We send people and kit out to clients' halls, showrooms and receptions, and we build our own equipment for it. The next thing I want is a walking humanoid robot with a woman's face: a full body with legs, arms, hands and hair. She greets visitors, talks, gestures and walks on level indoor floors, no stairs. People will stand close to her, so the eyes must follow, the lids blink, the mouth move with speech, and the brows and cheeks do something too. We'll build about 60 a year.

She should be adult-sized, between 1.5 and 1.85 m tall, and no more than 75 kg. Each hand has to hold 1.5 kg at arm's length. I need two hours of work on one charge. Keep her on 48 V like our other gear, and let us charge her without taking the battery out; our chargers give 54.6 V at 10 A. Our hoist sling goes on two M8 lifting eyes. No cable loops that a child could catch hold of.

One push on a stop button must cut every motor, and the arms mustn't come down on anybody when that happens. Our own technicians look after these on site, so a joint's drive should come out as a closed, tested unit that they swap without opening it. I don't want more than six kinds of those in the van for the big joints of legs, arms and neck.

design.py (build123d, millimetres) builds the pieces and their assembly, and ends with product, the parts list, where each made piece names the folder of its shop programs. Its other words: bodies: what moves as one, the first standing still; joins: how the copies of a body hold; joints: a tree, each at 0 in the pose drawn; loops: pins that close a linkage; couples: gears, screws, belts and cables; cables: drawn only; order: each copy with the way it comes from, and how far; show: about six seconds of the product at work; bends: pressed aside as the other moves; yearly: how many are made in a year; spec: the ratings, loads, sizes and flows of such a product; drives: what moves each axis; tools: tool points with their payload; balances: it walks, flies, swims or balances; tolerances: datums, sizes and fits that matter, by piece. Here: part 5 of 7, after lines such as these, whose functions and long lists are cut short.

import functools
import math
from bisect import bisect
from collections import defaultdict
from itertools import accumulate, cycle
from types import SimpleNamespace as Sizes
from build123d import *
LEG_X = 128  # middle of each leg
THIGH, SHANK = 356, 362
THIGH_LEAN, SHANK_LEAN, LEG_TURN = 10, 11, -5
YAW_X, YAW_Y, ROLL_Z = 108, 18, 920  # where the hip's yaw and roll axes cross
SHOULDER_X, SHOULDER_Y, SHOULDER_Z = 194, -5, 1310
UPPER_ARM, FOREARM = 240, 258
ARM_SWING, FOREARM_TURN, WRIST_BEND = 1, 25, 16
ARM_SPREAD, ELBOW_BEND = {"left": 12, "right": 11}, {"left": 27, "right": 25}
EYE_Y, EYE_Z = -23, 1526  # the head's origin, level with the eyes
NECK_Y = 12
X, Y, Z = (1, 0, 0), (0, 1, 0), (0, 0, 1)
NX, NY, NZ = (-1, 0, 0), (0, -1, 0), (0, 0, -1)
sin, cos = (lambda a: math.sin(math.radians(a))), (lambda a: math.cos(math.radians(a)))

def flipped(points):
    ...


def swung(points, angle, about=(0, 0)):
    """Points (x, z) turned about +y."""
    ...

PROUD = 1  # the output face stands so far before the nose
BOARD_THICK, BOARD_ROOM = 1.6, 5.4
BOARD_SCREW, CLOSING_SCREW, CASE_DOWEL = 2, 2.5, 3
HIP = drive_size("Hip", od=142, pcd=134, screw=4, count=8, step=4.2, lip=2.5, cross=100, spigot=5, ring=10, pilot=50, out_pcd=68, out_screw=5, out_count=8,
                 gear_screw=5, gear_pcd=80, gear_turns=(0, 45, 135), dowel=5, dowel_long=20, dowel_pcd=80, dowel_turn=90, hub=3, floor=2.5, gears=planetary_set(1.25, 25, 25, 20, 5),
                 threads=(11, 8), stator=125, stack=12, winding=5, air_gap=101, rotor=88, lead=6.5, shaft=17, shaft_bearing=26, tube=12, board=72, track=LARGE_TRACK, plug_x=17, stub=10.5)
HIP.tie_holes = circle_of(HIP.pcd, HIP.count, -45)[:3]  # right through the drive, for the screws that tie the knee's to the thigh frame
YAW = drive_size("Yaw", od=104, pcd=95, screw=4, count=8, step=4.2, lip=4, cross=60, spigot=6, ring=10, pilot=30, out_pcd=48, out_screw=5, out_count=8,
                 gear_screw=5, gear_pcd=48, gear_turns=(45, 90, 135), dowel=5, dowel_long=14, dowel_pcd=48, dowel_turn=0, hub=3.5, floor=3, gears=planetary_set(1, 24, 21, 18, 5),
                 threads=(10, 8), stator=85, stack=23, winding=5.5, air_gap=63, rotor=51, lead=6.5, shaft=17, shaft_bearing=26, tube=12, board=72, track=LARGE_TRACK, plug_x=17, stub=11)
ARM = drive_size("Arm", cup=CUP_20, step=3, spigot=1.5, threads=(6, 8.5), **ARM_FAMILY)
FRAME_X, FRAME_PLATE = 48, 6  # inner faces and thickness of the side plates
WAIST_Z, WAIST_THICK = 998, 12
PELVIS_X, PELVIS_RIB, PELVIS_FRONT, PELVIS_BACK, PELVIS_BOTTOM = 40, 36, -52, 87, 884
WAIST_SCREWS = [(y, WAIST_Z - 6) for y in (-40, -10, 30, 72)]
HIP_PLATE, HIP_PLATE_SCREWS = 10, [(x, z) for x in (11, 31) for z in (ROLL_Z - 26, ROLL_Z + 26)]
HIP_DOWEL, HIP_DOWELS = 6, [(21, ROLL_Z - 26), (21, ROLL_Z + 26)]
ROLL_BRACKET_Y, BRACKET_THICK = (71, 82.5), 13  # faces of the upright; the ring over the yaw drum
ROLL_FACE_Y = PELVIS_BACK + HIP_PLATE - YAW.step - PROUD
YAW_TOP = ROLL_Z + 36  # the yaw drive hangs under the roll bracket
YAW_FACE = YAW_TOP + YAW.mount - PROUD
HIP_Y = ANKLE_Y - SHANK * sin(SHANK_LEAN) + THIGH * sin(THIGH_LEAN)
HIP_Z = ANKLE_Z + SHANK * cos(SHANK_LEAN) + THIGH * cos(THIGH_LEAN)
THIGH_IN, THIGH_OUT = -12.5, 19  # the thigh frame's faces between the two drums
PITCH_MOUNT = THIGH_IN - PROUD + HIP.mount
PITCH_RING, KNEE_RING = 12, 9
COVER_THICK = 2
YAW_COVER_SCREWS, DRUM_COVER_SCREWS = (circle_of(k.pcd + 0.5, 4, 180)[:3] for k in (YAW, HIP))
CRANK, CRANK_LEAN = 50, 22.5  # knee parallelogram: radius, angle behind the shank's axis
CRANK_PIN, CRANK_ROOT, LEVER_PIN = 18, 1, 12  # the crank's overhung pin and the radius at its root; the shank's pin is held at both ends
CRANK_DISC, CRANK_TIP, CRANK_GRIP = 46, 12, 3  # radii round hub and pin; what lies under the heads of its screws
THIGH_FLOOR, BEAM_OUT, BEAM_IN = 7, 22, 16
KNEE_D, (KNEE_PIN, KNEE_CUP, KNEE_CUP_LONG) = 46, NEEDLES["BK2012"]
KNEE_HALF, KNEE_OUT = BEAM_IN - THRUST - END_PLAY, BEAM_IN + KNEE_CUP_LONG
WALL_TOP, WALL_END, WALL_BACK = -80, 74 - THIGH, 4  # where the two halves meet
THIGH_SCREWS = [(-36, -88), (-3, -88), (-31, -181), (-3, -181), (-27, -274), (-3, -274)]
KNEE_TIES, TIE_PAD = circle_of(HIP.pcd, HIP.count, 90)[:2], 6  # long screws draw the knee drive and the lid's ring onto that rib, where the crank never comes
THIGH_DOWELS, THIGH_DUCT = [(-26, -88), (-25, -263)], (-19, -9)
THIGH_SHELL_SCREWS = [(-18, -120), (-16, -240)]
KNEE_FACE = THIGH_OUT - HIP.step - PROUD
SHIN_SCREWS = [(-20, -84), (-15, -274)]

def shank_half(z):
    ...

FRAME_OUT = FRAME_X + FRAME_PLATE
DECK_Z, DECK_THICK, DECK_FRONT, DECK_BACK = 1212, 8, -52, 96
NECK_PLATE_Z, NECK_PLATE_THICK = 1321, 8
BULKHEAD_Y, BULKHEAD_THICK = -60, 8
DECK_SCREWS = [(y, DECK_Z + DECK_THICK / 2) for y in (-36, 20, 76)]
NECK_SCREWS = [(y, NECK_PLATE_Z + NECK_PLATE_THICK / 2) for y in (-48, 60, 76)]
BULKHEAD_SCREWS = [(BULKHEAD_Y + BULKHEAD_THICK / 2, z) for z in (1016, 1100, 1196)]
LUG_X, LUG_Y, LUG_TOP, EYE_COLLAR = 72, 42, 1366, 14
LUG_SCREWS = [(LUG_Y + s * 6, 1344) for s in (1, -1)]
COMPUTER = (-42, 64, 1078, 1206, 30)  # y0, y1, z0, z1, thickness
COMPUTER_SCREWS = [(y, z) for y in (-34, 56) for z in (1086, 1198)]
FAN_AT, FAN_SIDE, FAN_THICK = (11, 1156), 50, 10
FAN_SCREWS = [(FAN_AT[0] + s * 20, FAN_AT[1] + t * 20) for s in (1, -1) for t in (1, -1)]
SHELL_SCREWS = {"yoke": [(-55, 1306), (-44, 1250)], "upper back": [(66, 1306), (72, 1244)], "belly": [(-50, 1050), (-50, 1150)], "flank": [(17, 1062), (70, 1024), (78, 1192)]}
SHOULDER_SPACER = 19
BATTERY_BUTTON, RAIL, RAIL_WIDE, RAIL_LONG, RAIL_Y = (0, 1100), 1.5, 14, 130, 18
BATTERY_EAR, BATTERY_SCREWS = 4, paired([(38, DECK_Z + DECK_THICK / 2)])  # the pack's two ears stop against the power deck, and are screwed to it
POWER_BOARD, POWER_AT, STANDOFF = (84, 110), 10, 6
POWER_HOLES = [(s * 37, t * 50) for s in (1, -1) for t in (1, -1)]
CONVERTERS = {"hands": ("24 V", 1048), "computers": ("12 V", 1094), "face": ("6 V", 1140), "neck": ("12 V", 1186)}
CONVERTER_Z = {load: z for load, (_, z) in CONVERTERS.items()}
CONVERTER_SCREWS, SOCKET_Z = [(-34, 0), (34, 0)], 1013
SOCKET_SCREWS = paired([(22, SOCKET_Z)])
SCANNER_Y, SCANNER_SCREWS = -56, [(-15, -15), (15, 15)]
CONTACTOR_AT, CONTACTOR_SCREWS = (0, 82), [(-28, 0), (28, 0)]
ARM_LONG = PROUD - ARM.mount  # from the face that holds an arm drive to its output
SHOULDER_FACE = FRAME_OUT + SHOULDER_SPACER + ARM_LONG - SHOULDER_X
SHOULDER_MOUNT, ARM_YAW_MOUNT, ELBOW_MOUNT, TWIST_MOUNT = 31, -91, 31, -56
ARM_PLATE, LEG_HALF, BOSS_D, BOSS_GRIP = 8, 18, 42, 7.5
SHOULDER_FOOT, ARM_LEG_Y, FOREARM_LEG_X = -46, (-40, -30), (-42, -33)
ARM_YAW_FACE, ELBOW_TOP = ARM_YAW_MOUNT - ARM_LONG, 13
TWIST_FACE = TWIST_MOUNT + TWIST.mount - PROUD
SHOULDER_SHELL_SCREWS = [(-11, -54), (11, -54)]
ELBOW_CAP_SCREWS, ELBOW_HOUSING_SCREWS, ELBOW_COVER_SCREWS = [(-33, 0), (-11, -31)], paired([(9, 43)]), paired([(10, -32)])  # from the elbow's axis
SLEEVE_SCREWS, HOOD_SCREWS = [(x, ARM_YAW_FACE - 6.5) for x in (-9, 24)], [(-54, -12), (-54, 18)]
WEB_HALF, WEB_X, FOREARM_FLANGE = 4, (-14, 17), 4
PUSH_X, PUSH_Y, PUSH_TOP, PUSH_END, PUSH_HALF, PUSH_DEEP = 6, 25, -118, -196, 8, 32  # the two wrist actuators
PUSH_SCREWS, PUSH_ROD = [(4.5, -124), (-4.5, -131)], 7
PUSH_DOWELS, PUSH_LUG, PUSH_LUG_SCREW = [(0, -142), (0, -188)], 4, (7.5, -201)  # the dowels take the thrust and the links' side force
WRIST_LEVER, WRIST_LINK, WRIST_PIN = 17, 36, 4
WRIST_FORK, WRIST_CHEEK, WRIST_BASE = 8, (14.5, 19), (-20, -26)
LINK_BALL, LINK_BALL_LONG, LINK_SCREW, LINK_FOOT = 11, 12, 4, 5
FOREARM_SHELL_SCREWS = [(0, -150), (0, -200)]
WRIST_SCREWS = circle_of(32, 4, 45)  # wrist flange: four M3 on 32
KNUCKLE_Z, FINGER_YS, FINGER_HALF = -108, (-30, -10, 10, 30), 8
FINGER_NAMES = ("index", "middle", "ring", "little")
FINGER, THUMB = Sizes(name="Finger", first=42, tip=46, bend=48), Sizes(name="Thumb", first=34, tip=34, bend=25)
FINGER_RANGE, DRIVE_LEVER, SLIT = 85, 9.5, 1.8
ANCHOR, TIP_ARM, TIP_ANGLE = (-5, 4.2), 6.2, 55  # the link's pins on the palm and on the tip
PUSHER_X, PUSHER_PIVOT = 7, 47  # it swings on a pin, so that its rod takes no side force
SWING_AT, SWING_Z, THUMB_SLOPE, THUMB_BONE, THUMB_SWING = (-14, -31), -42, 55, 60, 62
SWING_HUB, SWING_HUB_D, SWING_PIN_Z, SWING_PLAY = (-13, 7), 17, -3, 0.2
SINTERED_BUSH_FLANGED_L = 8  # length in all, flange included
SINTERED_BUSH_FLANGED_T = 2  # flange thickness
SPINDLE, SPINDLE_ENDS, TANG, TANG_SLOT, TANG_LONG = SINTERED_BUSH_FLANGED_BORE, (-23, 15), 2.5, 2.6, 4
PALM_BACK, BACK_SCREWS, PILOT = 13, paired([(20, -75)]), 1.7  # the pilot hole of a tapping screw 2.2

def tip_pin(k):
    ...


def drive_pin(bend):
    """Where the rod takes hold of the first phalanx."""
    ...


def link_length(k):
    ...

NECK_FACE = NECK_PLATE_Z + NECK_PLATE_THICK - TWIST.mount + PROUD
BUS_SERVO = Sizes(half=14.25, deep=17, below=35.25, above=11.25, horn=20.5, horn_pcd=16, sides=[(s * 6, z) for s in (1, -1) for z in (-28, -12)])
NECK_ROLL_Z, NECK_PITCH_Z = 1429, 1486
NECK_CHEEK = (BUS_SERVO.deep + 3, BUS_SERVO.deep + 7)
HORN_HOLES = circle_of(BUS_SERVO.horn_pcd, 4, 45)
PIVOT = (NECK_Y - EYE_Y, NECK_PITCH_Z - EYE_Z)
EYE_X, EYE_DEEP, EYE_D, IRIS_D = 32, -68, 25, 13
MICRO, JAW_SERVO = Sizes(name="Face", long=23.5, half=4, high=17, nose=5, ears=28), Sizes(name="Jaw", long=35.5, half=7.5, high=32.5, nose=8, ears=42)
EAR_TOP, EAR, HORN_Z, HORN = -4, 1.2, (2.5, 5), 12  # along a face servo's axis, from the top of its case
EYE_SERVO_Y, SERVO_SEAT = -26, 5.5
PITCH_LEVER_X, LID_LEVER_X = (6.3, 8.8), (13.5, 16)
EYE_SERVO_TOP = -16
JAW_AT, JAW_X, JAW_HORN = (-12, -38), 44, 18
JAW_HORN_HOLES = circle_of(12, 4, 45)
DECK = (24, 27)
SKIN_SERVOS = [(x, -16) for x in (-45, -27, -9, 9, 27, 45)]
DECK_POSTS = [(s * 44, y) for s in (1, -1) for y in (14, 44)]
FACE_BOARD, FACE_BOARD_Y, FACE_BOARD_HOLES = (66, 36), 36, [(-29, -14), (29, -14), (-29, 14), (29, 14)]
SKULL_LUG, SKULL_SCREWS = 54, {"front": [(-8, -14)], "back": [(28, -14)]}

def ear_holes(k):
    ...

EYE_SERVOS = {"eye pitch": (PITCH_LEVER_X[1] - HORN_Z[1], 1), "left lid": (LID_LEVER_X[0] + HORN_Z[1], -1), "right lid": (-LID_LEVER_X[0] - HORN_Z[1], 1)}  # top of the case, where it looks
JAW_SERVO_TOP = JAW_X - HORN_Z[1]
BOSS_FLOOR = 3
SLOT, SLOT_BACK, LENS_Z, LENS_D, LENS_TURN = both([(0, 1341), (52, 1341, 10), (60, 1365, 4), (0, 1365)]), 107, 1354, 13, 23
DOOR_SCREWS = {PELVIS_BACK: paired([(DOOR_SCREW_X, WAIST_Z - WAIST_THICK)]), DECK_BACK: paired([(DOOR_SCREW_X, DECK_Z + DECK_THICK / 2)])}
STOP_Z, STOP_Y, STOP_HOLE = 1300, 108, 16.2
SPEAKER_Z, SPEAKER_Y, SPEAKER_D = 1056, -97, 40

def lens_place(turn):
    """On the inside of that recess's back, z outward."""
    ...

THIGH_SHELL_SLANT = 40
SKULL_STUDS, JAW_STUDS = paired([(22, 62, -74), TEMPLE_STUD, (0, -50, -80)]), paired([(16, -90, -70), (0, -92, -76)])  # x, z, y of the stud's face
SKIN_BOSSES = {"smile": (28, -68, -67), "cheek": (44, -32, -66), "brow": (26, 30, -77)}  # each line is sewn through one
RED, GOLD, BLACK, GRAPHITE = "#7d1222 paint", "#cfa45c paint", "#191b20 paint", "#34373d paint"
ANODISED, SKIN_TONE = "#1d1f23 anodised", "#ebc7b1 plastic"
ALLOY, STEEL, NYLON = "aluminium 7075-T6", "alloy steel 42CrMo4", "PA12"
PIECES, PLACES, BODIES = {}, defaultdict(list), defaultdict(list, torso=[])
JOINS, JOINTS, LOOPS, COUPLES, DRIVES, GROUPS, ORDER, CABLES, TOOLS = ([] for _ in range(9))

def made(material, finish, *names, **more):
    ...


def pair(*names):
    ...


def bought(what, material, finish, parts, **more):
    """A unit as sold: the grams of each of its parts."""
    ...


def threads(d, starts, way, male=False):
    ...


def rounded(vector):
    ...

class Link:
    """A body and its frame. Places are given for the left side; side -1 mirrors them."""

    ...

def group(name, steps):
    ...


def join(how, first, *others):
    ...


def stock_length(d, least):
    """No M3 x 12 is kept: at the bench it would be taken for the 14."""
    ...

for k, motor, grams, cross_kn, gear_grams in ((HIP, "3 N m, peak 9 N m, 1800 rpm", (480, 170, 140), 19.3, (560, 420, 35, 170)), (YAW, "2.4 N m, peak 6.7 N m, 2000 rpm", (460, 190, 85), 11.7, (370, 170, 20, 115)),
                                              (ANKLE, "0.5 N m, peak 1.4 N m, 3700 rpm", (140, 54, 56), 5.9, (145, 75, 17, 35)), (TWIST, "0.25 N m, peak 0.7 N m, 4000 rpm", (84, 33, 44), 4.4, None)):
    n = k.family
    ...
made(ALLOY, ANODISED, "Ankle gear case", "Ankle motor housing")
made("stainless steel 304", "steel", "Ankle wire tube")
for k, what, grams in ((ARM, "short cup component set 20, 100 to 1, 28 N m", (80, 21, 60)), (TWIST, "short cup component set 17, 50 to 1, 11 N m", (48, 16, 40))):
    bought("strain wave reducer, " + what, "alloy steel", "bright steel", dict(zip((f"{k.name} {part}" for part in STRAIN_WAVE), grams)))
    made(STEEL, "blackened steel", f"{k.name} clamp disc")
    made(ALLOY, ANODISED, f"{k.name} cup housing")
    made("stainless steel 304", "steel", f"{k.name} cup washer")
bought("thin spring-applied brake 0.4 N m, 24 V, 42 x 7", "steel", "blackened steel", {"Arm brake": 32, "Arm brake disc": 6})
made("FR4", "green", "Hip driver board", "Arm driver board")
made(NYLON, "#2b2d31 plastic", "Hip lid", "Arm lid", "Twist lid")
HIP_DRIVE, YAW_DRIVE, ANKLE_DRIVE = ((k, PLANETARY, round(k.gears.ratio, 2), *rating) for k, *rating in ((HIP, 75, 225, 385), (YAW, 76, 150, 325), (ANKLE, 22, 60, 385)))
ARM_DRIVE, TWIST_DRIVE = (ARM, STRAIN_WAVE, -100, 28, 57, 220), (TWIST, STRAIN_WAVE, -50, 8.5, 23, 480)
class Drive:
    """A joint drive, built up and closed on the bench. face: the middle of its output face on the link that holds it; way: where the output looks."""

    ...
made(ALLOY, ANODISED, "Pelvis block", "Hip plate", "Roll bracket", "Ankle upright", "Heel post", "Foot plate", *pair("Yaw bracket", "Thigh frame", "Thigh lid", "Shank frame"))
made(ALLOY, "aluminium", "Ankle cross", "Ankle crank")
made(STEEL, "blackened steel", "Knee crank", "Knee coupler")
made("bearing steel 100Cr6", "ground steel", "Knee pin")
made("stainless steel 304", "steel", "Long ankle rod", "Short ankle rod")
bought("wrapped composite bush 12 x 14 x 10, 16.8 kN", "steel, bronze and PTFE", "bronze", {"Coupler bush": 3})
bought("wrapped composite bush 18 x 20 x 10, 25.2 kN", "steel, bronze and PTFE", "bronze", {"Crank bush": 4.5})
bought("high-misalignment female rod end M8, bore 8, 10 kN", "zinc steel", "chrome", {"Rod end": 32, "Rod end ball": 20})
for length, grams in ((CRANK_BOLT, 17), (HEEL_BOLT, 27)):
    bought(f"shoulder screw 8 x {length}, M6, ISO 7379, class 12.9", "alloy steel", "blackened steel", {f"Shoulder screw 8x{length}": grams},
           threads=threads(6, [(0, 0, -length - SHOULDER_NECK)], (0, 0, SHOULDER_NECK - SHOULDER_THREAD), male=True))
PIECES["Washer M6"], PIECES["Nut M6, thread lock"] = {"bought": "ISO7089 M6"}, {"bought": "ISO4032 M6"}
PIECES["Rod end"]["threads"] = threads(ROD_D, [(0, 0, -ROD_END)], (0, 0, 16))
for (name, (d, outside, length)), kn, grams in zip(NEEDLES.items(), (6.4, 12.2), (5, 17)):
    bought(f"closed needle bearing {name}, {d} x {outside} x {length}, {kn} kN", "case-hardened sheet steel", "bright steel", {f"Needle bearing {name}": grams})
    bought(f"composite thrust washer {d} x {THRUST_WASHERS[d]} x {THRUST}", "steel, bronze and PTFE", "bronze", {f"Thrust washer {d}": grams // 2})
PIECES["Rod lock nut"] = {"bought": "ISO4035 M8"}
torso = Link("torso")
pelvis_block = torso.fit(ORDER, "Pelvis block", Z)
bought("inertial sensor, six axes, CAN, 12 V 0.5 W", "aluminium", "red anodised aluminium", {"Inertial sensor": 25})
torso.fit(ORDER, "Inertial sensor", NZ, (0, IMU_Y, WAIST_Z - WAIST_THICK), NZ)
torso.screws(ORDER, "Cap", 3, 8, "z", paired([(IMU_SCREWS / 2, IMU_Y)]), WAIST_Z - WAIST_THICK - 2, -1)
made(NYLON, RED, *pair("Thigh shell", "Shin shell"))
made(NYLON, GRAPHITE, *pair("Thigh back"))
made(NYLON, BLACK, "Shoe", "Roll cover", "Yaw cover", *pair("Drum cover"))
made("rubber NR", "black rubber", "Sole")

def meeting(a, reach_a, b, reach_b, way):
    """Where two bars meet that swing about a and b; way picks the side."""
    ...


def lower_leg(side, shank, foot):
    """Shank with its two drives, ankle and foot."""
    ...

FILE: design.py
def leg(side, s):
    steps, pelvis, bend = [], Link("torso", side=s), THIGH_LEAN + SHANK_LEAN
    roll = pelvis.next(f"{side} hip roll link", (YAW_X, YAW_Y, ROLL_Z))
    yaw = roll.next(roll.body, turn=(0, 0, s * LEG_TURN)).next(f"{side} hip yaw link", (LEG_X - YAW_X, HIP_Y - YAW_Y, HIP_Z - ROLL_Z))
    thigh = yaw.next(f"{side} thigh", turn=(-THIGH_LEAN, 0, 0))
    shank = thigh.next(f"{side} shank", (0, 0, -THIGH), (bend, 0, 0))
    foot = shank.next(f"{side} foot", (0, 0, -SHANK), (-SHANK_LEAN, 0, 0))
    crank = thigh.next(f"{side} knee crank", turn=(bend + CRANK_LEAN - 90, 0, 0))
    coupler = thigh.next(f"{side} knee coupler", (0, CRANK * sin(bend + CRANK_LEAN), -CRANK * cos(bend + CRANK_LEAN)))

    pelvis.fit(steps, "Hip plate", Z, (YAW_X, PELVIS_BACK, ROLL_Z), (0, 0, s), X)
    roller = Drive(f"{side} hip roll", YAW_DRIVE, pelvis, roll, (YAW_X, ROLL_FACE_Y, ROLL_Z), NY, NY, [-10, 30], "front", Z)
    roller.mount(steps, HIP_PLATE)
    roller.case.fit(steps, "Roll cover", NZ, travel=70)
    roller.case.screws(steps, "Cap", BOARD_SCREW, 6, "z", YAW.board_holes, YAW.cap_end - 3.6, -1)
    roll.fit(steps, "Roll bracket", NY)
    roller.output_screws(steps, 12)
    yawer = Drive(f"{side} hip yaw", YAW_DRIVE, roll, yaw, (0, 0, YAW_FACE - ROLL_Z), NZ, Z, [-45 - s * LEG_TURN, 45 - s * LEG_TURN], entry=Y)
    yawer.mount(steps, BRACKET_THICK, 100)
    yaw.fit(steps, "Yaw bracket", NZ)
    yawer.output_screws(steps, 12)
    pitcher = Drive(f"{side} hip pitch", HIP_DRIVE, yaw, thigh, (THIGH_IN, 0, 0), X, X, [THIGH_LEAN - 90, THIGH_LEAN + 90], entry=Z)
    pitcher.mount(steps, PITCH_RING, 100)

    frame = thigh.fit(steps, "Thigh frame", X)
    pitcher.output_screws(steps, THIGH_FLOOR, "Countersunk")
    thigh.step(steps, dowels := [thigh.pin(5, 16, (-10, *c), X) for c in THIGH_DOWELS], X, 30)
    join("press", frame, thigh.fit(steps, "Needle bearing BK2012", NX, (-BEAM_IN, 0, -THIGH), NX, travel=30), *dowels)
    lower, shank_frame, ankle_drives = lower_leg(side, shank, foot)
    for s in (1, -1):
        shank.fit(lower, f"Thrust washer {KNEE_PIN}", (s, 0, 0), (s * KNEE_HALF, 0, 0), (s, 0, 0), travel=20)
    link = []
    bar = coupler.fit(link, "Knee coupler", Z)
    coupler.step(link, bushes := [coupler.put("Crank bush", z=X), coupler.put("Coupler bush", (0, 0, -THIGH), X)], X, 20)
    join("press", bar, *bushes)
    coupler.step(lower, group(f"{side} coupler", link), Y, 60)
    shank.step(lower, [lever := shank.hard_pin(LEVER_PIN, 28, (-14, CRANK * sin(CRANK_LEAN), -CRANK * cos(CRANK_LEAN)), X)], X, 40)
    join("press", shank_frame, lever)
    thigh.step(steps, group(f"{side} lower leg", lower), X)

    outer = []
    lid = thigh.fit(outer, "Thigh lid", Z)
    join("press", lid, thigh.fit(outer, "Needle bearing BK2012", X, (BEAM_IN, 0, -THIGH), X, travel=30))
    kneer = Drive(f"{side} knee", HIP_DRIVE, thigh, crank, (KNEE_FACE, 0, 0), NX, X, [-bend, 135 - bend], "front", Z)
    kneer.mount(outer, KNEE_RING)
    kneer.close(outer, KNEE_RING)
    crank.fit(outer, "Knee crank", NX, (KNEE_FACE, 0, 0), NX, travel=30)
    kneer.output_screws(outer, CRANK_GRIP)
    thigh.step(steps, group(f"{side} thigh lid", outer), X)
    thigh.screws(steps, "Cap", 5, 20, "x", THIGH_SCREWS, 10, 1)
    thigh.screws(steps, "Cap", HIP.screw, 80, "x", KNEE_TIES, KNEE_FACE + PROUD - HIP.mount, 1)
    thigh.joint(f"{side} knee hinge", shank, (0, 0, -THIGH), X, [-bend, 135 - bend])
    crank.joint(f"{side} knee coupler", coupler, (0, CRANK, 0), X)
    coupler.loop(shank, (0, 0, -THIGH))

    roll.fit(steps, "Yaw cover", Z, travel=15)
    roll.screws(steps, "Cap", 3, 8, "z", YAW_COVER_SCREWS, YAW_TOP - ROLL_Z + BRACKET_THICK + COVER_THICK, 1)
    yaw.fit(steps, "Drum cover", NX, travel=20)
    yaw.screws(steps, "Cap", 3, 8, "x", DRUM_COVER_SCREWS, PITCH_MOUNT - PITCH_RING - COVER_THICK, -1)
    thigh.fit(steps, "Thigh back", (0, 6, 1))
    red = []
    thigh.inserts(red, thigh.fit(red, "Thigh shell", Z, z=(0, sin(THIGH_SHELL_SLANT), cos(THIGH_SHELL_SLANT))), 4, 6, "x", THIGH_SHELL_SCREWS, BEAM_OUT, -1)
    thigh.step(steps, group(f"{side} thigh shell", red), [(16, 0, 0), (40, -170, 0)])
    thigh.screws(steps, "Cap", 4, 55, "x", THIGH_SHELL_SCREWS, -BEAM_OUT - 5, -1)
    shank.fit(steps, "Shin shell", NY)
    for y, z in SHIN_SCREWS:
        shank.screws(steps, "Cap", 3, 10, "x", [(y, z)], -shank_half(z) - BOSS_FLOOR, -1)

    pelvis.dowels(ORDER, pelvis_block, HIP_DOWEL, 20, "y", HIP_DOWELS, PELVIS_BACK - 11, 1)
    pelvis.step(ORDER, group(f"{side} leg", steps), Y, 300)
    pelvis.screws(ORDER, "Cap", 6, 20, "y", HIP_PLATE_SCREWS, PELVIS_BACK + HIP_PLATE, 1)
    return Sizes(side=side, pelvis=pelvis, roll=roll, yaw=yaw, thigh=thigh, shank=shank, foot=foot, drives=[roller, yawer, pitcher, kneer, *ankle_drives])


LEGS = [leg("left", 1), leg("right", -1)]


# ---------------------------------------------------------------- torso
made(ALLOY, ANODISED, "Side plate", "Power deck", "Neck plate", "Bulkhead", "Lifting lug", "Shoulder spacer")
made(NYLON, BLACK, "Collar yoke", "Upper back", "Belly shell", "Battery door", "Abdomen insert", *pair("Flank panel"))
made(NYLON, "white plastic", "Battery rail")
made(NYLON, RED, "Breastplate", "Abdomen plate", "Pelvis shield")
made(NYLON, GOLD, "Gold wing", *pair("Gold strip", "Gold rib", "Gold tip"))
made(NYLON, GRAPHITE, "Sensor band")
made("FR4", "green", "Power board")
bought("high-rate lithium-ion pack 48 V 20 Ah, 13 x 4 cells 21700, 80 A, 160 A for 5 s, with main fuse 80 A, protection board, thermistor, power button and charge socket 54.6 V 10 A",
       "cells in an aluminium case", "dark grey paint", {"Battery": 4900})
bought("floating blind-mate battery socket 100 A, with signal pins", "PA6-GF30", "black plastic", {"Battery socket": 30})
bought("sealed contactor 60 V 100 A, coil 48 V 2 W", "PA6-GF30", "black plastic", {"Contactor": 110})
for rail, amps in (("24 V", 15), ("12 V", 15), ("6 V", 10)):
    bought(f"DC converter 48 V to {rail} {amps} A", "aluminium", "aluminium", {f"Converter {rail}": 130})
for name, ports, watts in (("Motion", "seven CAN channels, RS485, radio stop and two relays", 28), ("Speech", "USB and amplifier", 40)):
    bought(f"{name.lower()} computer with heat sink, {ports}, 12 V {watts} W", "aluminium", "black anodised aluminium", {f"{name} computer": 480},
           threads=threads(3, [(COMPUTER[4], *c) for c in FAN_SCREWS], (-8, 0, 0)))
bought("fan 50 x 10, 12 V 1.2 W", "PBT-GF30", "black plastic", {"Fan": 18})
bought("laser scanner 12 V 1.5 W", "PC", "black plastic", {"Scanner": 45}, threads=threads(3, [(*c, 0) for c in SCANNER_SCREWS], (0, 0, 8)))
bought("depth camera, USB, 5 V 2 W", "aluminium and glass", "black plastic", {"Depth camera": 70})
bought("microphone capsule 13, USB, 5 V", "aluminium", "black plastic", {"Microphone": 2})
bought("loudspeaker 40, 4 ohm 3 W", "steel and paper", "black plastic", {"Speaker": 28})
bought("emergency stop button 16 with nut, two opening contacts, 60 V DC 3 A", "PA6", "red plastic", {"Stop button": 20, "Stop button nut": 1})
for name, start, end in (("Stop button", 0, -10), ("Stop button nut", -3, -7)):
    PIECES[name]["threads"] = [{"male": start == 0, "d": 16, "pitch": 1, "from": [0, 0, start], "to": [0, 0, end]}]
bought("collared lifting eye M8, 140 kg", "stainless steel 304", "steel", {"Lifting eye": 60}, threads=threads(8, [(0, 0, 0)], (0, 0, -13), male=True))
bought("nylon spacer 3.2 x 6 x 6", "PA6", "white plastic", {"Board spacer": 0.2})
SIDES = {"left": Link("torso"), "right": Link("torso", side=-1)}


def side_frame(side, trunk):
    """A side plate with its shoulder drive, lifting lug and computer."""
    steps, axis, start = [], (SHOULDER_Y, SHOULDER_Z), SHOULDER_X + SHOULDER_FACE
    shoulder = trunk.next(f"{side} shoulder", (SHOULDER_X, *axis), (-ARM_SWING, 0, 0))
    trunk.fit(steps, "Side plate", Z, (FRAME_X + FRAME_PLATE / 2, 0, 0))
    spacer, parts = Link("torso", trunk.at((FRAME_OUT, *axis), X, NZ)), []
    spacer.dowels(parts, spacer.fit(parts, "Shoulder spacer", Z), CASE_DOWEL, 12, "z", [ARM.case_dowel], 7, -1)
    trunk.step(steps, group(f"{side} shoulder spacer", parts), X, 20)
    drive = Drive(f"{side} shoulder pitch", ARM_DRIVE, trunk, shoulder, (start, *axis), X, X, [ARM_SWING - 160, ARM_SWING + 160], entry=NZ)
    drive.close(drive.bench, FRAME_PLATE)  # its cable is plugged on the bench, and led through the spacer
    drive.mount(steps, SHOULDER_SPACER + FRAME_PLATE, closed=True)
    trunk.fit(steps, "Lifting lug", X, (0, LUG_Y, 0), Z, X, 30)
    trunk.screws(steps, "Cap", 5, 16, "x", LUG_SCREWS, FRAME_OUT + 10, 1)
    middle = 0 if trunk.side > 0 else COMPUTER[0] + COMPUTER[1]
    trunk.fit(steps, "Motion computer" if trunk.side > 0 else "Speech computer", X, (FRAME_OUT, middle, 0), Z, X, 30)
    trunk.screws(steps, "Cap", 4, 8, "x", COMPUTER_SCREWS, FRAME_OUT + 3, 1)
    trunk.fit(steps, "Fan", X, (FRAME_OUT + COMPUTER[4], *FAN_AT), X, travel=20)
    trunk.screws(steps, "Cap", 3, 16, "x", FAN_SCREWS, FRAME_OUT + COMPUTER[4] + FAN_THICK, 1)
    trunk.step(ORDER, group(f"{side} side", steps), X)
    trunk.screws(ORDER, "Cap", 5, 16, "x", WAIST_SCREWS, FRAME_OUT, 1)
    return shoulder, drive


def cross_member(name, steps, way, centres):
    torso.step(ORDER, group(name, steps), way, 200)
    for trunk in SIDES.values():
        trunk.screws(ORDER, "Cap", 4, 12, "x", centres, FRAME_OUT, 1)


def battery_rails(steps, host, z, up):
    for s in (1, -1):
        torso.stick(steps, host, "Battery rail", (0, 0, up), (s * (FRAME_X - 0.1), RAIL_Y, z), (0, s * up, 0), (-s, 0, 0), 20)


def torso_frame():
    battery_rails(ORDER, pelvis_block, WAIST_Z, 1)
    steps = []
    torso.fit(steps, "Bulkhead", Z)
    for rail, z in CONVERTERS.values():
        torso.fit(steps, f"Converter {rail}", NY, (0, BULKHEAD_Y, z), NY, travel=20)
    torso.screws(steps, "Cap", 3, 8, "y", [(x, z) for x, _ in CONVERTER_SCREWS for z in CONVERTER_Z.values()], BULKHEAD_Y - 2, -1)
    torso.fit(steps, "Battery socket", NY, travel=20)
    torso.screws(steps, "Cap", 3, 8, "y", SOCKET_SCREWS, BULKHEAD_Y - 3, -1)
    cross_member("bulkhead", steps, NY, BULKHEAD_SCREWS)

    steps, top, holes = [], DECK_Z + DECK_THICK, [(x, y + POWER_AT) for x, y in POWER_HOLES]
    battery_rails(steps, torso.fit(steps, "Power deck", Z), DECK_Z, -1)
    torso.step(steps, [torso.put("Board spacer", (*c, top)) for c in holes], Z, 10)
    torso.fit(steps, "Power board", Z, (0, POWER_AT, top + STANDOFF), travel=20)
    torso.screws(steps, "Cap", 3, 14, "z", holes, top + STANDOFF + BOARD_THICK, 1)
    torso.fit(steps, "Contactor", Z, (*CONTACTOR_AT, top), travel=20)
    torso.screws(steps, "Cap", 4, 8, "z", [(x, y + CONTACTOR_AT[1]) for x, y in CONTACTOR_SCREWS], top + 2, 1)
    cross_member("power deck", steps, Y, DECK_SCREWS)

    steps, neck = [], torso.next("neck")
    torso.fit(steps, "Neck plate", Z)
    drive = Drive("neck yaw", TWIST_DRIVE, torso, neck, (0, NECK_Y, NECK_FACE), Z, Z, [-60, 60], entry=Y)
    drive.mount(steps, NECK_PLATE_THICK)
    torso.fit(steps, "Scanner", Z, (0, SCANNER_Y, NECK_PLATE_Z + NECK_PLATE_THICK), travel=20)
    torso.screws(steps, "Cap", 3, 14, "z", [(x, y + SCANNER_Y) for x, y in SCANNER_SCREWS], NECK_PLATE_Z, -1)
    cross_member("neck plate", steps, Z, NECK_SCREWS)
    return neck, drive


def shell_screws(name, floor=BOSS_FLOOR):
    for trunk in SIDES.values():
        trunk.screws(ORDER, "Cap", 4, stock_length(4, floor + 5), "x", SHELL_SCREWS[name], FRAME_OUT + floor, 1, 90)


def torso_shells():
    steps = []
    belly = torso.fit(steps, "Belly shell", Z)
    torso.stick(steps, belly, "Speaker", Y, (0, SPEAKER_Y + 0.05, SPEAKER_Z), Y, travel=40)
    for piece in ("Abdomen insert", "Abdomen plate", "Sensor band", "Pelvis shield"):
        torso.stick(steps, belly, piece, NY, travel=70)
    for trunk in SIDES.values():
        trunk.stick(steps, belly, "Gold rib", NY, travel=50)
    torso.step(ORDER, group("belly", steps), NY)
    shell_screws("belly", 4)

    steps = []
    yoke = torso.fit(steps, "Collar yoke", Z)
    for turn in (LENS_TURN, -LENS_TURN):
        Link("torso", lens_place(turn)).stick(steps, yoke, "Microphone", NZ, travel=15)
    breast = torso.stick(steps, yoke, "Breastplate", NY)
    torso.stick(steps, yoke, "Gold wing", NY)
    torso.stick(steps, yoke, "Depth camera", NY, travel=50)
    for trunk in SIDES.values():
        trunk.stick(steps, breast, "Gold strip", (1, -1, 0), travel=30)
    torso.step(ORDER, group("chest", steps), NY)
    shell_screws("yoke")

    steps = []
    torso.fit(steps, "Upper back", Z)
    for piece, way in (("Stop button", Y), ("Stop button nut", NY)):
        torso.fit(steps, piece, way, (0, STOP_Y, STOP_Z), Y, travel=40)
    torso.step(ORDER, group("back", steps), Y)
    shell_screws("upper back")
    for trunk in SIDES.values():
        trunk.stick(ORDER, trunk.fit(ORDER, "Flank panel", X), "Gold tip", X, travel=30)
        trunk.fit(ORDER, "Lifting eye", Z, (LUG_X, LUG_Y, LUG_TOP), travel=50)
    shell_screws("flank")
    torso.fit(ORDER, "Battery", Y, travel=200)
    torso.screws(ORDER, "Cap", 4, 12, "y", BATTERY_SCREWS, DECK_BACK + BATTERY_EAR, 1)
    torso.fit(ORDER, "Battery door", Y, travel=50)
    for face, centres in DOOR_SCREWS.items():
        torso.screws(ORDER, "Cap", 4, 10, "y", centres, face + BOSS_FLOOR, 1)


SHOULDERS = {side: side_frame(side, trunk) for side, trunk in SIDES.items()}
neck, neck_drive = torso_frame()
torso_shells()


# ---------------------------------------------------------------- arms and hands
made(ALLOY, ANODISED, "Shoulder bracket", "Upper arm bracket", "Elbow bracket", "Forearm bracket", "Forearm frame", "Wrist yoke")
made(ALLOY, "aluminium", "Wrist cross")
made(NYLON, RED, "Forearm shell", *pair("Shoulder front", "Shoulder back", "Sleeve front", "Sleeve back"))
made(NYLON, "#4d1820 paint", *pair("Shoulder hood"))
made(NYLON, BLACK, "Elbow housing", "Elbow cover", "Forearm cover", *pair("Elbow cap"))
made(NYLON, "#2b2d31 plastic", "Thumb bone", *pair("Palm"), *(f"{k.name} {part}" for k in (FINGER, THUMB) for part in ("first phalanx", "tip phalanx")))
made(NYLON, "#c9d0dc paint", *pair("Hand back"))
made("stainless steel 304", "steel", "Finger coupling link", "Thumb coupling link")
bought("linear servo actuator with roller screw, stroke 36, 24 V 2 A, 200 N, peak 400 N, RS485", "aluminium and steel", "black anodised aluminium", {"Wrist actuator": 120, "Wrist actuator rod": 18})
PIECES["Wrist actuator"]["threads"] = threads(3, [(x, PUSH_DEEP - PUSH_Y, z) for x, z in flipped(PUSH_SCREWS)], (0, -7, 0))
PIECES["Wrist actuator rod"].update(finish="steel", threads=threads(LINK_SCREW, [(0, -LINK_BALL_LONG / 2, 0)], (0, -LINK_FOOT, 0)))
bought("double ball link 36, hardened balls 11, bore 4, 2 kN", "stainless steel 420", "chrome", {"Wrist link": 5, "Wrist link ball": 4.5})
bought("micro linear servo actuator with lead screw, stroke 14, 24 V 0.2 A, 70 N, peak 100 N, RS485", "aluminium and steel", "aluminium", {"Finger actuator": 14, "Finger actuator rod": 2})

bought("micro servo motor 12 with gearhead, encoder and driver, 24 V 0.2 A, 0.3 N m, peak 0.6 N m", "steel", "steel", {"Thumb motor": 19, "Thumb motor shaft": 1})
made("stainless steel 304", "ground steel", "Thumb spindle")
bought("flanged sintered bush 8 x 12 x 8, flange 16 x 2", "sintered bronze SINT-A50, oil-soaked", "bronze", {"Thumb bush": 4.48})
WRIST_RANGE, WRIST_STROKE, PUSHER_CASES = 35, [-10, 19.5], {}


def digit(name, k, root, steps):
    """A finger of two phalanges on its knuckle, pushed by its actuator; the link curls the tip."""
    first = root.next(f"{name} first phalanx", turn=(0, k.bend, 0))
    knuckle, = swung([(0, -k.first)], k.bend)
    pin = meeting(ANCHOR, link_length(k), knuckle, TIP_ARM, 1)
    tip = root.next(f"{name} tip", (knuckle[0], 0, knuckle[1]), (0, TIP_ANGLE - math.degrees(math.atan2(pin[1] - knuckle[1], pin[0] - knuckle[0])), 0))
    link = root.next(f"{name} link", (ANCHOR[0], 0, ANCHOR[1]), (0, math.degrees(math.atan2(ANCHOR[0] - pin[0], ANCHOR[1] - pin[1])), 0))
    reach, (x, z) = (lambda bend: math.dist((PUSHER_X, PUSHER_PIVOT), drive_pin(bend))), drive_pin(k.bend)
    PUSHER_CASES[name] = case = root.next(f"{name} actuator", (PUSHER_X, 0, PUSHER_PIVOT), (0, math.degrees(math.atan2(PUSHER_X - x, PUSHER_PIVOT - z)), 0))
    rod, parts = case.next(f"{name} rod", (0, 0, -reach(k.bend))), []

    end = tip.fit(parts, f"{k.name} tip phalanx", Z, x=X)
    link.fit(parts, f"{k.name} coupling link", Z, (0, 1.5, 0), NY, (link.side, 0, 0), 20)
    tip.step(parts, [short := tip.knurled_pin(2, 8, (tip_pin(k)[0], -4, tip_pin(k)[1] + k.first), Y)], Y, 20)
    link.step(parts, [bone := first.put(f"{k.name} first phalanx", x=X)], Z, 60)
    first.step(parts, [middle := first.knurled_pin(3, 16, (0, -FINGER_HALF, -k.first), Y)], Y, 30)
    case.step(parts, pusher := [case.put("Finger actuator", x=X), rod.put("Finger actuator rod")], Z, 30)
    rod.step(parts, [slider := rod.pin(2, 16, (0, -FINGER_HALF, 0), Y)], Y, 30)
    for one, other in ((end, short), (bone, middle), (pusher[1], slider)):
        join("press", one, other)
    root.step(steps, group(name, parts), X, 60)

    root.joint(f"{name} actuator", case, (PUSHER_X, 0, PUSHER_PIVOT), Y)
    case.joint(name, rod, (0, 0, -reach(k.bend)), NZ, [round(reach(bend) - reach(k.bend), 2) for bend in (0, FINGER_RANGE)], "slide")
    root.joint(f"{name} knuckle", first, (0, 0, 0), Y)
    first.joint(f"{name} middle", tip, (0, 0, -k.first), Y)
    root.joint(f"{name} link", link, (ANCHOR[0], 0, ANCHOR[1]), Y)
    link.loop(tip, (0, 0, -link_length(k)), Y)
    rod.loop(first, (0, 0, 0), Y)
    DRIVES.append({"joint": name, "by": pusher, "rated": 70, "peak": 100, "speed": 15})


def knuckle_pins(root, host, steps, length, pivot):
    """Through the knuckles, the links and the actuators; pivot: the length of the last."""
    pins = [root.knurled_pin(d, long, (x, -long / 2, z), Y) for d, long, (x, z) in ((3, length, (0, 0)), (2, length, ANCHOR), (2, pivot, (PUSHER_X, PUSHER_PIVOT)))]
    root.step(steps, pins, Y, length + 20)
    join("press", host, *pins)


def hand_unit(side, hand):
    steps, thumb_steps = [], []
    palm = hand.fit(steps, "Palm", Z)
    hand.inserts(steps, palm, 3, 5, "z", WRIST_SCREWS, WRIST_BASE[1], 1)
    swing = hand.next(f"{side} thumb swing", (*SWING_AT, SWING_Z), (0, 0, -90 - THUMB_SWING))
    thumb = swing.next(swing.body, turn=(0, -THUMB_SLOPE, 0)).next(swing.body, (0, 0, -THUMB_BONE))
    for name, y in zip(FINGER_NAMES, FINGER_YS):
        digit(f"{side} {name} finger", FINGER, hand.next(hand.body, (0, y, KNUCKLE_Z)), steps)
    knuckle_pins(hand.next(hand.body, (0, 0, KNUCKLE_Z)), palm, steps, 80, 74)
    hand.fit(steps, "Hand back", X, travel=20)
    hand.screws(steps, "Tapping", 2.2, 6.5, "x", BACK_SCREWS, PALM_BACK - 2, -1)
    bone = thumb.fit(thumb_steps, "Thumb bone", Z, x=X)
    digit(f"{side} thumb", THUMB, thumb, thumb_steps)
    knuckle_pins(thumb, bone, thumb_steps, 20, 20)
    seat = SPINDLE_ENDS[0] - 0.5
    hand.step(steps, motor := [hand.put("Thumb motor", (*SWING_AT, SWING_Z + seat)), swing.put("Thumb motor shaft", (0, 0, seat))], Z, 80)
    join("glue", palm, motor[0])
    for end, s in zip(SWING_HUB, (-1, 1)):
        hand.stick(steps, palm, "Thumb bush", [(0, 0, -s * SINTERED_BUSH_FLANGED_L), (0, -30, 0)], (*SWING_AT, SWING_Z + end + s * (SWING_PLAY + SINTERED_BUSH_FLANGED_T)), (0, 0, -s))
    swing.step(steps, group(f"{side} thumb bone", thumb_steps), X, 40)
    swing.fit(steps, "Thumb spindle", Z, travel=50)
    swing.step(steps, [pin := swing.knurled_pin(3, 16, (0, -8, SWING_PIN_Z), Y)], Y, 30)
    join("press", bone, pin)
    hand.joint(f"{side} thumb swing", swing, (*SWING_AT, SWING_Z), NZ, [10 - THUMB_SWING, 90 - THUMB_SWING])
    DRIVES.append({"joint": f"{side} thumb swing", "by": motor, "rated": 0.3, "peak": 0.6, "speed": 150})
    yoke = hand.fit(steps, "Wrist yoke", Z, x=X, travel=40)
    hand.screws(steps, "Cap", 3, 10, "z", WRIST_SCREWS, WRIST_BASE[0], 1)
    TOOLS.append({"on": palm, "at": rounded(hand.point((-30, 0, KNUCKLE_Z))), "payload_kg": 1.5})
    return group(f"{side} hand", steps), yoke, thumb


def wrist(side, twist, frame):
    cross = twist.next(f"{side} wrist cross", (0, 0, -FOREARM))
    hand = cross.next(f"{side} hand", turn=(0, WRIST_BEND, 0))
    twist.joint(f"{side} wrist tilt", cross, (0, 0, -FOREARM), X, [-WRIST_RANGE, WRIST_RANGE])
    cross.joint(f"{side} wrist bend", hand, (0, 0, 0), Y, [-WRIST_RANGE - WRIST_BEND, WRIST_RANGE - WRIST_BEND])
    cross.fit(ORDER, "Wrist cross", NZ, travel=30)
    twist.step(ORDER, [pin := twist.pin(WRIST_PIN, 26, (-13, 0, -FOREARM), X)], X, 40)
    join("press", frame, pin)
    unit, yoke, thumb = hand_unit(side, hand)
    hand.step(ORDER, unit, NZ, 40)
    (x, z), = swung([(WRIST_LEVER, 0)], WRIST_BEND, (0, -FOREARM))
    top = z + math.sqrt(WRIST_LINK**2 - (x - PUSH_X) ** 2)
    for s, place in ((-1, "front"), (1, "back")):
        hand.step(ORDER, [pin := hand.pin(WRIST_PIN, 14, (0, s * WRIST_CHEEK[1], 0), (0, -s, 0))], (0, s, 0), 30)
        join("press", yoke, pin)
        name, steps, facing = f"{side} {place} wrist push", [], (s * twist.side, 0, 0)
        rod = twist.next(name + " rod", (PUSH_X, s * PUSH_Y, top))
        link = rod.next(name + " link", turn=(0, math.degrees(math.atan2(PUSH_X - x, top - z)), 0))
        twist.step(steps, pusher := [twist.put("Wrist actuator", (PUSH_X, s * PUSH_Y, 0), Z, facing), rod.put("Wrist actuator rod", x=facing)], Z)
        twist.step(steps, [link.put("Wrist link"), rod.put("Wrist link ball"), hand.put("Wrist link ball", (WRIST_LEVER, s * PUSH_Y, 0))], (0, s, 0), 20)
        rod.screws(steps, "Cap", LINK_SCREW, 16, "y", [(0, 0)], s * LINK_BALL_LONG / 2, s)
        twist.step(ORDER, group(name, steps), (0, s, 0), 50)
        on_web = lambda holes: [(PUSH_X + facing[0] * u, v) for u, v in holes]
        twist.screws(ORDER, "Cap", 3, 35, "y", on_web(PUSH_SCREWS), s * PUSH_DEEP, s)
        twist.screws(ORDER, "Cap", 3, 10, "y", on_web([PUSH_LUG_SCREW]), s * (WEB_HALF + PUSH_LUG), s)
        hand.screws(ORDER, "Cap", LINK_SCREW, 16, "y", [(WRIST_LEVER, 0)], s * (PUSH_Y + LINK_BALL_LONG / 2), s)
        twist.fit(ORDER, "Forearm cover", (0, s, 0), (PUSH_X, s * PUSH_Y, 0), Z, facing, 30)
        twist.screws(ORDER, "Cap", 3, 10, "y", on_web(flipped(PUSH_SCREWS)), s * (PUSH_DEEP + 5), s)
        twist.joint(name, rod, (PUSH_X, s * PUSH_Y, top), Z, WRIST_STROKE, "slide")
        rod.joint(name + " link", link, (0, 0, 0), Z, kind="ball")
        link.loop(hand, (0, 0, -WRIST_LINK), type="ball")
        DRIVES.append({"joint": name, "by": pusher, "rated": 200, "peak": 400, "speed": 80})
    return hand, thumb


def arm(side):
    (shoulder, pitcher), spread, bend = SHOULDERS[side], ARM_SPREAD[side], ELBOW_BEND[side]
    upper = shoulder.next(f"{side} upper arm", turn=(0, -spread, 0))
    elbow = upper.next(f"{side} elbow link")
    fore = elbow.next(f"{side} forearm", (0, 0, -UPPER_ARM), (-bend, 0, 0))
    twist = fore.next(f"{side} wrist link", turn=(0, 0, -FOREARM_TURN))

    shoulder.fit(ORDER, "Shoulder bracket", X, z=(0, 0, shoulder.side), x=X, travel=20)
    pitcher.output_screws(ORDER, SHOULDER_FOOT - 5 - SHOULDER_FACE)
    roller = Drive(f"{side} shoulder roll", ARM_DRIVE, shoulder, upper, (0, SHOULDER_MOUNT - ARM_LONG, 0), NY, NY, [-10 - spread, 100 - spread], entry=NX)
    roller.mount(ORDER, ARM_PLATE, 80)
    shoulder.fit(ORDER, "Shoulder hood", (1, 0, 1), travel=90)
    shoulder.screws(ORDER, "Cap", 3, 10, "z", HOOD_SCREWS, 30, 1)
    steps = []
    upper.fit(steps, "Upper arm bracket", Z)
    yawer = Drive(f"{side} arm yaw", ARM_DRIVE, upper, elbow, (0, 0, ARM_YAW_FACE), NZ, Z, [-90, 90], entry=NY)
    yawer.mount(steps, ARM_PLATE)
    upper.step(ORDER, group(f"{side} upper arm", steps), NY, 100)
    roller.output_screws(ORDER, BOSS_GRIP)
    elbow.fit(ORDER, "Elbow bracket", NZ, x=X, travel=20)
    yawer.output_screws(ORDER, ELBOW_TOP - 5)
    bender = Drive(f"{side} elbow", ARM_DRIVE, elbow, fore, (ELBOW_MOUNT - ARM_LONG, 0, -UPPER_ARM), NX, NX, [-bend, 120 - bend], entry=Z)
    bender.mount(ORDER, ARM_PLATE)
    hub = elbow.next(elbow.body, (0, 0, -UPPER_ARM))
    hub.fit(ORDER, "Elbow housing", NX, x=X, travel=70)
    hub.screws(ORDER, "Tapping", 2.9, 16, "x", ELBOW_HOUSING_SCREWS, ELBOW_MOUNT + ARM_PLATE, 1)
    steps = []
    fore.fit(steps, "Forearm bracket", Z, x=X)
    twister = Drive(f"{side} forearm twist", TWIST_DRIVE, fore, twist, (0, 0, TWIST_FACE), NZ, Z, [FOREARM_TURN - 80, FOREARM_TURN + 80], entry=NX)
    twister.mount(steps, ARM_PLATE - 1)
    frame = twist.fit(steps, "Forearm frame", NZ, x=X, travel=20)
    twister.output_screws(steps, FOREARM_FLANGE, travel=160)
    twist.dowels(steps, frame, 3, 16, "y", [(PUSH_X + x, z) for x, z in PUSH_DOWELS], -8, 1)
    twist.fit(steps, "Forearm shell", NZ, x=X, travel=230)
    twist.screws(steps, "Cap", 3, 8, "x", FOREARM_SHELL_SCREWS, WEB_X[0] - BOSS_FLOOR, -1)
    fore.step(ORDER, group(f"{side} forearm", steps), [(-4, 0, 0), (0, 0, -100)])
    bender.output_screws(ORDER, BOSS_GRIP)
    fore.fit(ORDER, "Elbow cover", NX, x=X, travel=35)
    fore.screws(ORDER, "Cap", 3, 8, "x", ELBOW_COVER_SCREWS, FOREARM_LEG_X[0] - 2, -1)
    hub.fit(ORDER, "Elbow cap", X, travel=20)
    hub.screws(ORDER, "Cap", 2.5, 6, "x", ELBOW_CAP_SCREWS, ELBOW_MOUNT + ARM_PLATE + 2, 1)

    steps = []
    upper.inserts(steps, upper.fit(steps, "Shoulder front", Z), 3, 5, "y", SHOULDER_SHELL_SCREWS, ARM_LEG_Y[0], 1)
    upper.step(ORDER, group(f"{side} shoulder front", steps), NY, 100)
    upper.fit(ORDER, "Shoulder back", Y)
    upper.screws(ORDER, "Cap", 3, 20, "y", SHOULDER_SHELL_SCREWS, ARM_LEG_Y[1] + 5, 1)
    for piece, s in (("Sleeve front", -1), ("Sleeve back", 1)):
        elbow.fit(ORDER, piece, (0, s, 0), travel=60)
        elbow.screws(ORDER, "Cap", 3, 8, "y", SLEEVE_SCREWS, s * (22 + BOSS_FLOOR), s)
    hand, thumb = wrist(side, twist, frame)
    return Sizes(side=side, trunk=SIDES[side], shoulder=shoulder, upper=upper, elbow=elbow, fore=fore, twist=twist, hand=hand, thumb=thumb, drives=[pitcher, roller, yawer, bender, twister])


ARMS = [arm(side) for side in SIDES]


# ---------------------------------------------------------------- neck and head
made(NYLON, "#2b2d31 plastic", "Neck post", "Neck yoke", "Head carrier", "Servo deck", "Eye frame", "Eye link")
made(NYLON, "white plastic", "Skull front", "Skull back", "Jaw")
made(NYLON, "#ebc7b1 paint", *pair("Eyelid"))
made("resin", "#f4f1ea plastic", "Eyeball", "Upper teeth", "Lower teeth")
made("resin", "#2e1a12 plastic", "Iris")
made("silicone", SKIN_TONE, "Face skin", "Neck skin")
made("stainless steel 420", "steel", "Skin stud")
bought("neodymium magnet 8 x 3, N45, 14 N", "neodymium", "nickel", {"Skin magnet": 1.1})
made("FR4", "green", "Face board")
bought("shoulder-length wig on a net cap", "fabric and synthetic hair", "#3b2219 plastic", {"Wig": 140})
bought("sintered bush 2 x 4 x 6", "sintered bronze", "bronze", {"Lid bush": 0.4})
bought("eyebrow on lace", "fabric and synthetic hair", "#5a3a2a plastic", dict.fromkeys(pair("Eyebrow"), 0.2))
bought("eyelash on lace", "fabric and synthetic hair", "#1c1210 plastic", dict.fromkeys(pair("Eyelash"), 0.1))
bought("bus servo 28 x 46 x 34, 12 V 2.3 A, 4.1 N m, RS485", "aluminium and steel", "black plastic", {"Neck servo": 72, "Neck servo horn": 10})
PIECES["Neck servo"]["threads"] = [t for s in (1, -1) for t in threads(2.5, [(s * BUS_SERVO.half, *c) for c in BUS_SERVO.sides], (-s * 5, 0, 0))]
PIECES["Neck servo horn"]["threads"] = [t for s in (1, -1) for t in threads(2, [(x, s * NECK_CHEEK[0], z) for x, z in HORN_HOLES], (0, -s * 2.9, 0))]
bought("coreless micro servo 8 mm, 6 V 0.5 A, 0.2 N m", "aluminium", "blue anodised aluminium", {"Face servo": 7, "Face servo horn": 1, "Face servo spline": 1})
PIECES["Face servo horn"].update(finish="white plastic", material="PA6")
bought("brushless servo 15 mm with disc horn, 6 V 2 A, 1.8 N m", "aluminium", "blue anodised aluminium", {"Jaw servo": 42, "Jaw servo horn": 3})
PIECES["Jaw servo horn"]["threads"] = threads(2, [(*c, HORN_Z[1]) for c in JAW_HORN_HOLES], (0, 0, 2 - HORN_Z[1]))
bought("thread-forming shoulder screw 2, shoulder 2.5 x 2.3", "stainless steel 303", "steel", {"Pivot screw": 0.3}, threads=[{"male": True, "d": 2, "pitch": -0.4, "from": [0, 0, 0], "to": [0, 0, -2.4]}])


SERVO_CASES = {}
SKIN_LINES = [("right", name) for name in SKIN_BOSSES] + [("left", name) for name in reversed(SKIN_BOSSES)]


def neck_axis(name, link, out, z, axis, span, steps):
    """A bus servo between the walls of its link."""
    facing, walls = (X, "x") if axis == Y else (Y, "y")
    link.step(steps, servo := [link.put("Neck servo", (0, 0, z), Z, facing), out.put("Neck servo horn", (0, 0, z), Z, facing)], Z, 50)
    for s in (1, -1):
        link.screws(steps, "Cap", 2.5, 6, walls, [(u, z + v) for u, v in BUS_SERVO.sides], s * (BUS_SERVO.half + 3), s)
    link.joint(name, out, (0, 0, z), axis, span)
    DRIVES.append({"joint": name, "by": servo, "rated": 1.6, "peak": 4.1, "speed": 270})


def face_servo(name, link, k, top, way, long, span, output="horn", moves=None, mirror=1, **more):
    """top: the middle of the output on the case; way: where it looks; long: where the case's long end points."""
    case = Link(link.body, link.at(top, way, long))
    out = Link(moves or name + " horn", case.frame)
    copies = [case.put(f"{k.name} servo"), out.put(f"{k.name} servo {output}", x=(mirror, 0, 0))]
    link.joint(name, out, top, X if way[0] else Z, span, **more)
    DRIVES.append({"joint": name, "by": copies, **({"rated": 0.08, "peak": 0.2, "speed": 600} if k is MICRO else {"rated": 0.7, "peak": 1.8, "speed": 400})})
    SERVO_CASES[name] = case
    return Sizes(copies=copies, out=out, screws=lambda steps, side: case.screws(steps, "Tapping", 2.2, 6.5, "z", ear_holes(k), EAR_TOP - EAR * (side < 0), side))


def eye_linkage(name, head, lever, x, s, span, parts, steps):
    """A servo whose link, on the inner face x of its horn, swings a lever on the eyes' axis."""
    top, way = EYE_SERVOS[name]
    servo, link = face_servo(name, head, MICRO, (top, EYE_SERVO_Y, 0), (way, 0, 0), Y, span, mirror=way), head.next(name + " link")
    horn, front = Link(servo.out.body, head.frame), Link(lever.body, head.frame)
    link.fit(parts, "Eye link", (-s, 0, 0), (s * (x - 0.15), EYE_SERVO_Y if s > 0 else EYE_DEEP, HORN), (-s, 0, 0), NZ, 20)
    head.step(parts, servo.copies, (s, 0, 0), 30)
    horn.fit(parts, "Pivot screw", (-s, 0, 0), (s * x, EYE_SERVO_Y, HORN), (-s, 0, 0), travel=30)
    pivot = front.put("Pivot screw", (s * x, EYE_DEEP, HORN), (-s, 0, 0))
    if lever.body != "eye frame":
        head.step(parts, [pivot], (-s, 0, 0), 30)
    head.step(steps, group(name, parts), Z, 30)
    servo.screws(steps, -1)
    if lever.body == "eye frame":
        head.step(steps, [pivot], (-s, 0, 0), 60)
    head.joint(name + " pivot", lever, (0, EYE_DEEP, 0), X)
    horn.joint(name + " link", link, (s * x, EYE_SERVO_Y, HORN), X)
    link.loop(lever, (s * x, EYE_DEEP, HORN))


def eyes(head, carrier, steps):
    frame, parts = head.next("eye frame", (0, EYE_DEEP, 0)), []
    frame.fit(parts, "Eye frame", Z)
    splines = {}
    for side, trunk in SIDES.items():
        servo = face_servo(f"{side} eye", frame, MICRO, (trunk.side * EYE_X, 0, EYE_SERVO_TOP), Z, (-trunk.side, 0, 0), [-40, 40], "spline", f"{side} eye")
        frame.step(parts, servo.copies, NY, 30)
        servo.screws(parts, 1)
        splines[side] = servo.copies[1]
    head.step(steps, group("eye frame", parts), NY, 40)
    head.step(steps, [pin := head.knurled_pin(2, 30, (-15, EYE_DEEP, 0), X, "ISO 8742, middle third grooved 0.15 proud, both ends plain")], X, 60)
    join("press", carrier, pin)
    eye_linkage("eye pitch", head, frame, PITCH_LEVER_X[0], 1, [-10, 20], [], steps)
    for side, trunk in SIDES.items():
        eye, lid, parts = frame.next(f"{side} eye", (trunk.side * EYE_X, 0, 0)), Link(f"{side} lid", frame.frame, trunk.side), []
        bush = lid.fit(steps, "Lid bush", X, (PITCH_LEVER_X[1] + 0.2, 0, 0), X, travel=50)
        white = eye.fit(parts, "Eyeball", Z)
        eye.stick(parts, white, "Iris", NY, travel=10)
        eye.step(steps, group(f"{side} eye", parts), Z, 30)
        join("press", white, splines[side])
        join("glue", bush, lid.fit(parts := [], "Eyelid", Z))
        eye_linkage(f"{side} lid", head, lid, LID_LEVER_X[0], trunk.side, [-8, 32], parts, steps)


def head_unit(yoke):
    steps, post = [], neck.next("neck", (0, NECK_Y, 0))
    head = torso.next("head", (0, EYE_Y, EYE_Z))
    base = post.fit(ORDER, "Neck post", Z, travel=60)
    neck_drive.output_screws(ORDER, 6)
    neck_axis("neck roll", post, yoke, NECK_ROLL_Z, Y, [-15, 15], ORDER)
    yoke.fit(ORDER, "Neck yoke", Z, travel=50)
    for s in (1, -1):
        yoke.screws(ORDER, "Cap", 2, 6, "y", [(x, NECK_ROLL_Z + z) for x, z in HORN_HOLES], s * NECK_CHEEK[1], s)
    neck_axis("neck pitch", yoke, Link("head", yoke.frame), NECK_PITCH_Z, X, [-25, 14], ORDER)  # further forward the chin would meet the collar
    join("press", base, neck.fit(ORDER, "Neck skin", Z))

    carrier = head.fit(steps, "Head carrier", Z)
    head.inserts(steps, carrier, 3, 5, "z", DECK_POSTS, DECK[0], 1)
    for s in (1, -1):
        head.inserts(steps, carrier, 3, 5, "x", sum(SKULL_SCREWS.values(), []), s * SKULL_LUG, s)
    servo = face_servo("jaw", head, JAW_SERVO, (JAW_SERVO_TOP, *JAW_AT), X, NY, [0, 20], moves="jaw", flexes="Face skin-1")
    head.step(steps, servo.copies, NZ, 30)
    servo.screws(steps, -1)
    eyes(head, carrier, steps)

    parts, jaw = [], head.next("jaw")
    bone = jaw.fit(parts, "Jaw", Z)
    jaw.stick(parts, bone, "Lower teeth", Z, travel=20)
    holds = [(jaw, (x, y, z), jaw.stick(parts, bone, "Skin magnet", NY, (x, y, z), Y, travel=20)) for x, z, y in JAW_STUDS]
    head.step(steps, group("jaw", parts), NZ, 60)
    jaw.screws(steps, "Cap", 2, 6, "x", [(JAW_AT[0] + y, JAW_AT[1] + z) for y, z in JAW_HORN_HOLES], JAW_X + BOSS_FLOOR, 1)
    head.step(steps, [pin := head.knurled_pin(3, 20, (8 - JAW_X, *JAW_AT), NX)], NX, 50)
    join("press", carrier, pin)

    parts, holes = [], [(x, y + FACE_BOARD_Y) for x, y in FACE_BOARD_HOLES]
    head.fit(parts, "Servo deck", Z)
    pullers = [face_servo(f"{side} {name}", head, MICRO, (*at, DECK[1] - EAR_TOP + EAR), Z, Y, [-25, 25], mirror=-SIDES[side].side) for (side, name), at in zip(SKIN_LINES, SKIN_SERVOS)]
    for servo in pullers:
        head.step(parts, servo.copies, Z, 30)
        servo.screws(parts, 1)
    head.fit(parts, "Face board", Z, (0, FACE_BOARD_Y, DECK[1] + 4), travel=20)
    head.screws(parts, "Tapping", 2.2, 6.5, "z", holes, DECK[1] + 4 + BOARD_THICK, 1)
    head.step(steps, group("servo deck", parts), Z, 40)
    head.screws(steps, "Cap", 3, 8, "z", DECK_POSTS, DECK[1], 1)
    head.step(ORDER, group("head", steps), Z, 100)
    for s in (1, -1):
        head.screws(ORDER, "Cap", 2, 6, "x", [(PIVOT[0] + y, PIVOT[1] + z) for y, z in HORN_HOLES], s * NECK_CHEEK[1], s)

    parts = []
    front = head.fit(parts, "Skull front", Z)
    head.stick(parts, front, "Upper teeth", NZ, travel=20)
    holds += [(head, (x, y, z), head.stick(parts, front, "Skin magnet", NY, (x, y, z), Y, travel=20)) for x, z, y in SKULL_STUDS]
    head.step(ORDER, group("skull front", parts), NY)
    for s in (1, -1):
        head.screws(ORDER, "Cap", 3, 8, "x", SKULL_SCREWS["front"], s * (SKULL_LUG + BOSS_FLOOR), s)
    parts = []
    head.step(parts, studs := [link.put("Skin stud", place, NY) for link, place, _ in holds], NY)
    face = head.fit(parts, "Face skin", NY)
    head.step(ORDER, group("face", parts), NY)  # its lines are tied to their horns through the open back
    join("overmould", face, *studs)
    for stud, (*_, magnet) in zip(studs, holds):
        join("magnet", magnet, stud)
    back = head.fit(ORDER, "Skull back", Y)
    for s in (1, -1):
        head.screws(ORDER, "Cap", 3, 8, "x", SKULL_SCREWS["back"], s * (SKULL_LUG + BOSS_FLOOR), s)
    for trunk in SIDES.values():
        for piece in ("Eyebrow", "Eyelash"):
            join("sew", face, Link("head", head.frame, trunk.side).fit(ORDER, piece, NY, travel=20))  # the lace is stitched into the silicone
    head.stick(ORDER, back, "Wig", Z, travel=300)
    # Three magnets hold the skin to the jaw, and it stretches with it; the painted lids move behind its eye openings
    return head, [servo.out for servo in pullers], [[face, bone]]


neck_yoke = torso.next("neck yoke", (0, NECK_Y, 0))
head, skin_horns, BENDS = head_unit(neck_yoke)


# ---------------------------------------------------------------- cables
POWER_TOP, FACE_TOP = DECK_Z + DECK_THICK + STANDOFF + BOARD_THICK, DECK[1] + 4 + BOARD_THICK
# Thickness of the flat cables, whose supply cores have 6, 1.5, 2.5, 0.75, 0.35 and 0.75 mm2 in FEP for 200 deg C
LEG_BUS, ANKLE_BUS, ARM_BUS, SLIM_BUS, HAND_BUS, HEAD_BUS = 4, 2.2, 2.5, 1.5, 1.2, 1.6
KNEE_COIL = Sizes(y=-16, r=11, top=WALL_END - 16, drop=3, corners=9)  # two turns of slack, which the bending knee draws out
BATTERY_LEAD, LEAD, FINE = 6, 2, 1  # diameter of the leads, the battery's of 10 mm2; a servo's or sensor's flat lead of several cores is drawn as one
CONVERTER_SIDE, CONVERTER_Y, RISER_Y, PORT_X = 28, BULKHEAD_Y - 12, BULKHEAD_Y - 16, FRAME_OUT + 14
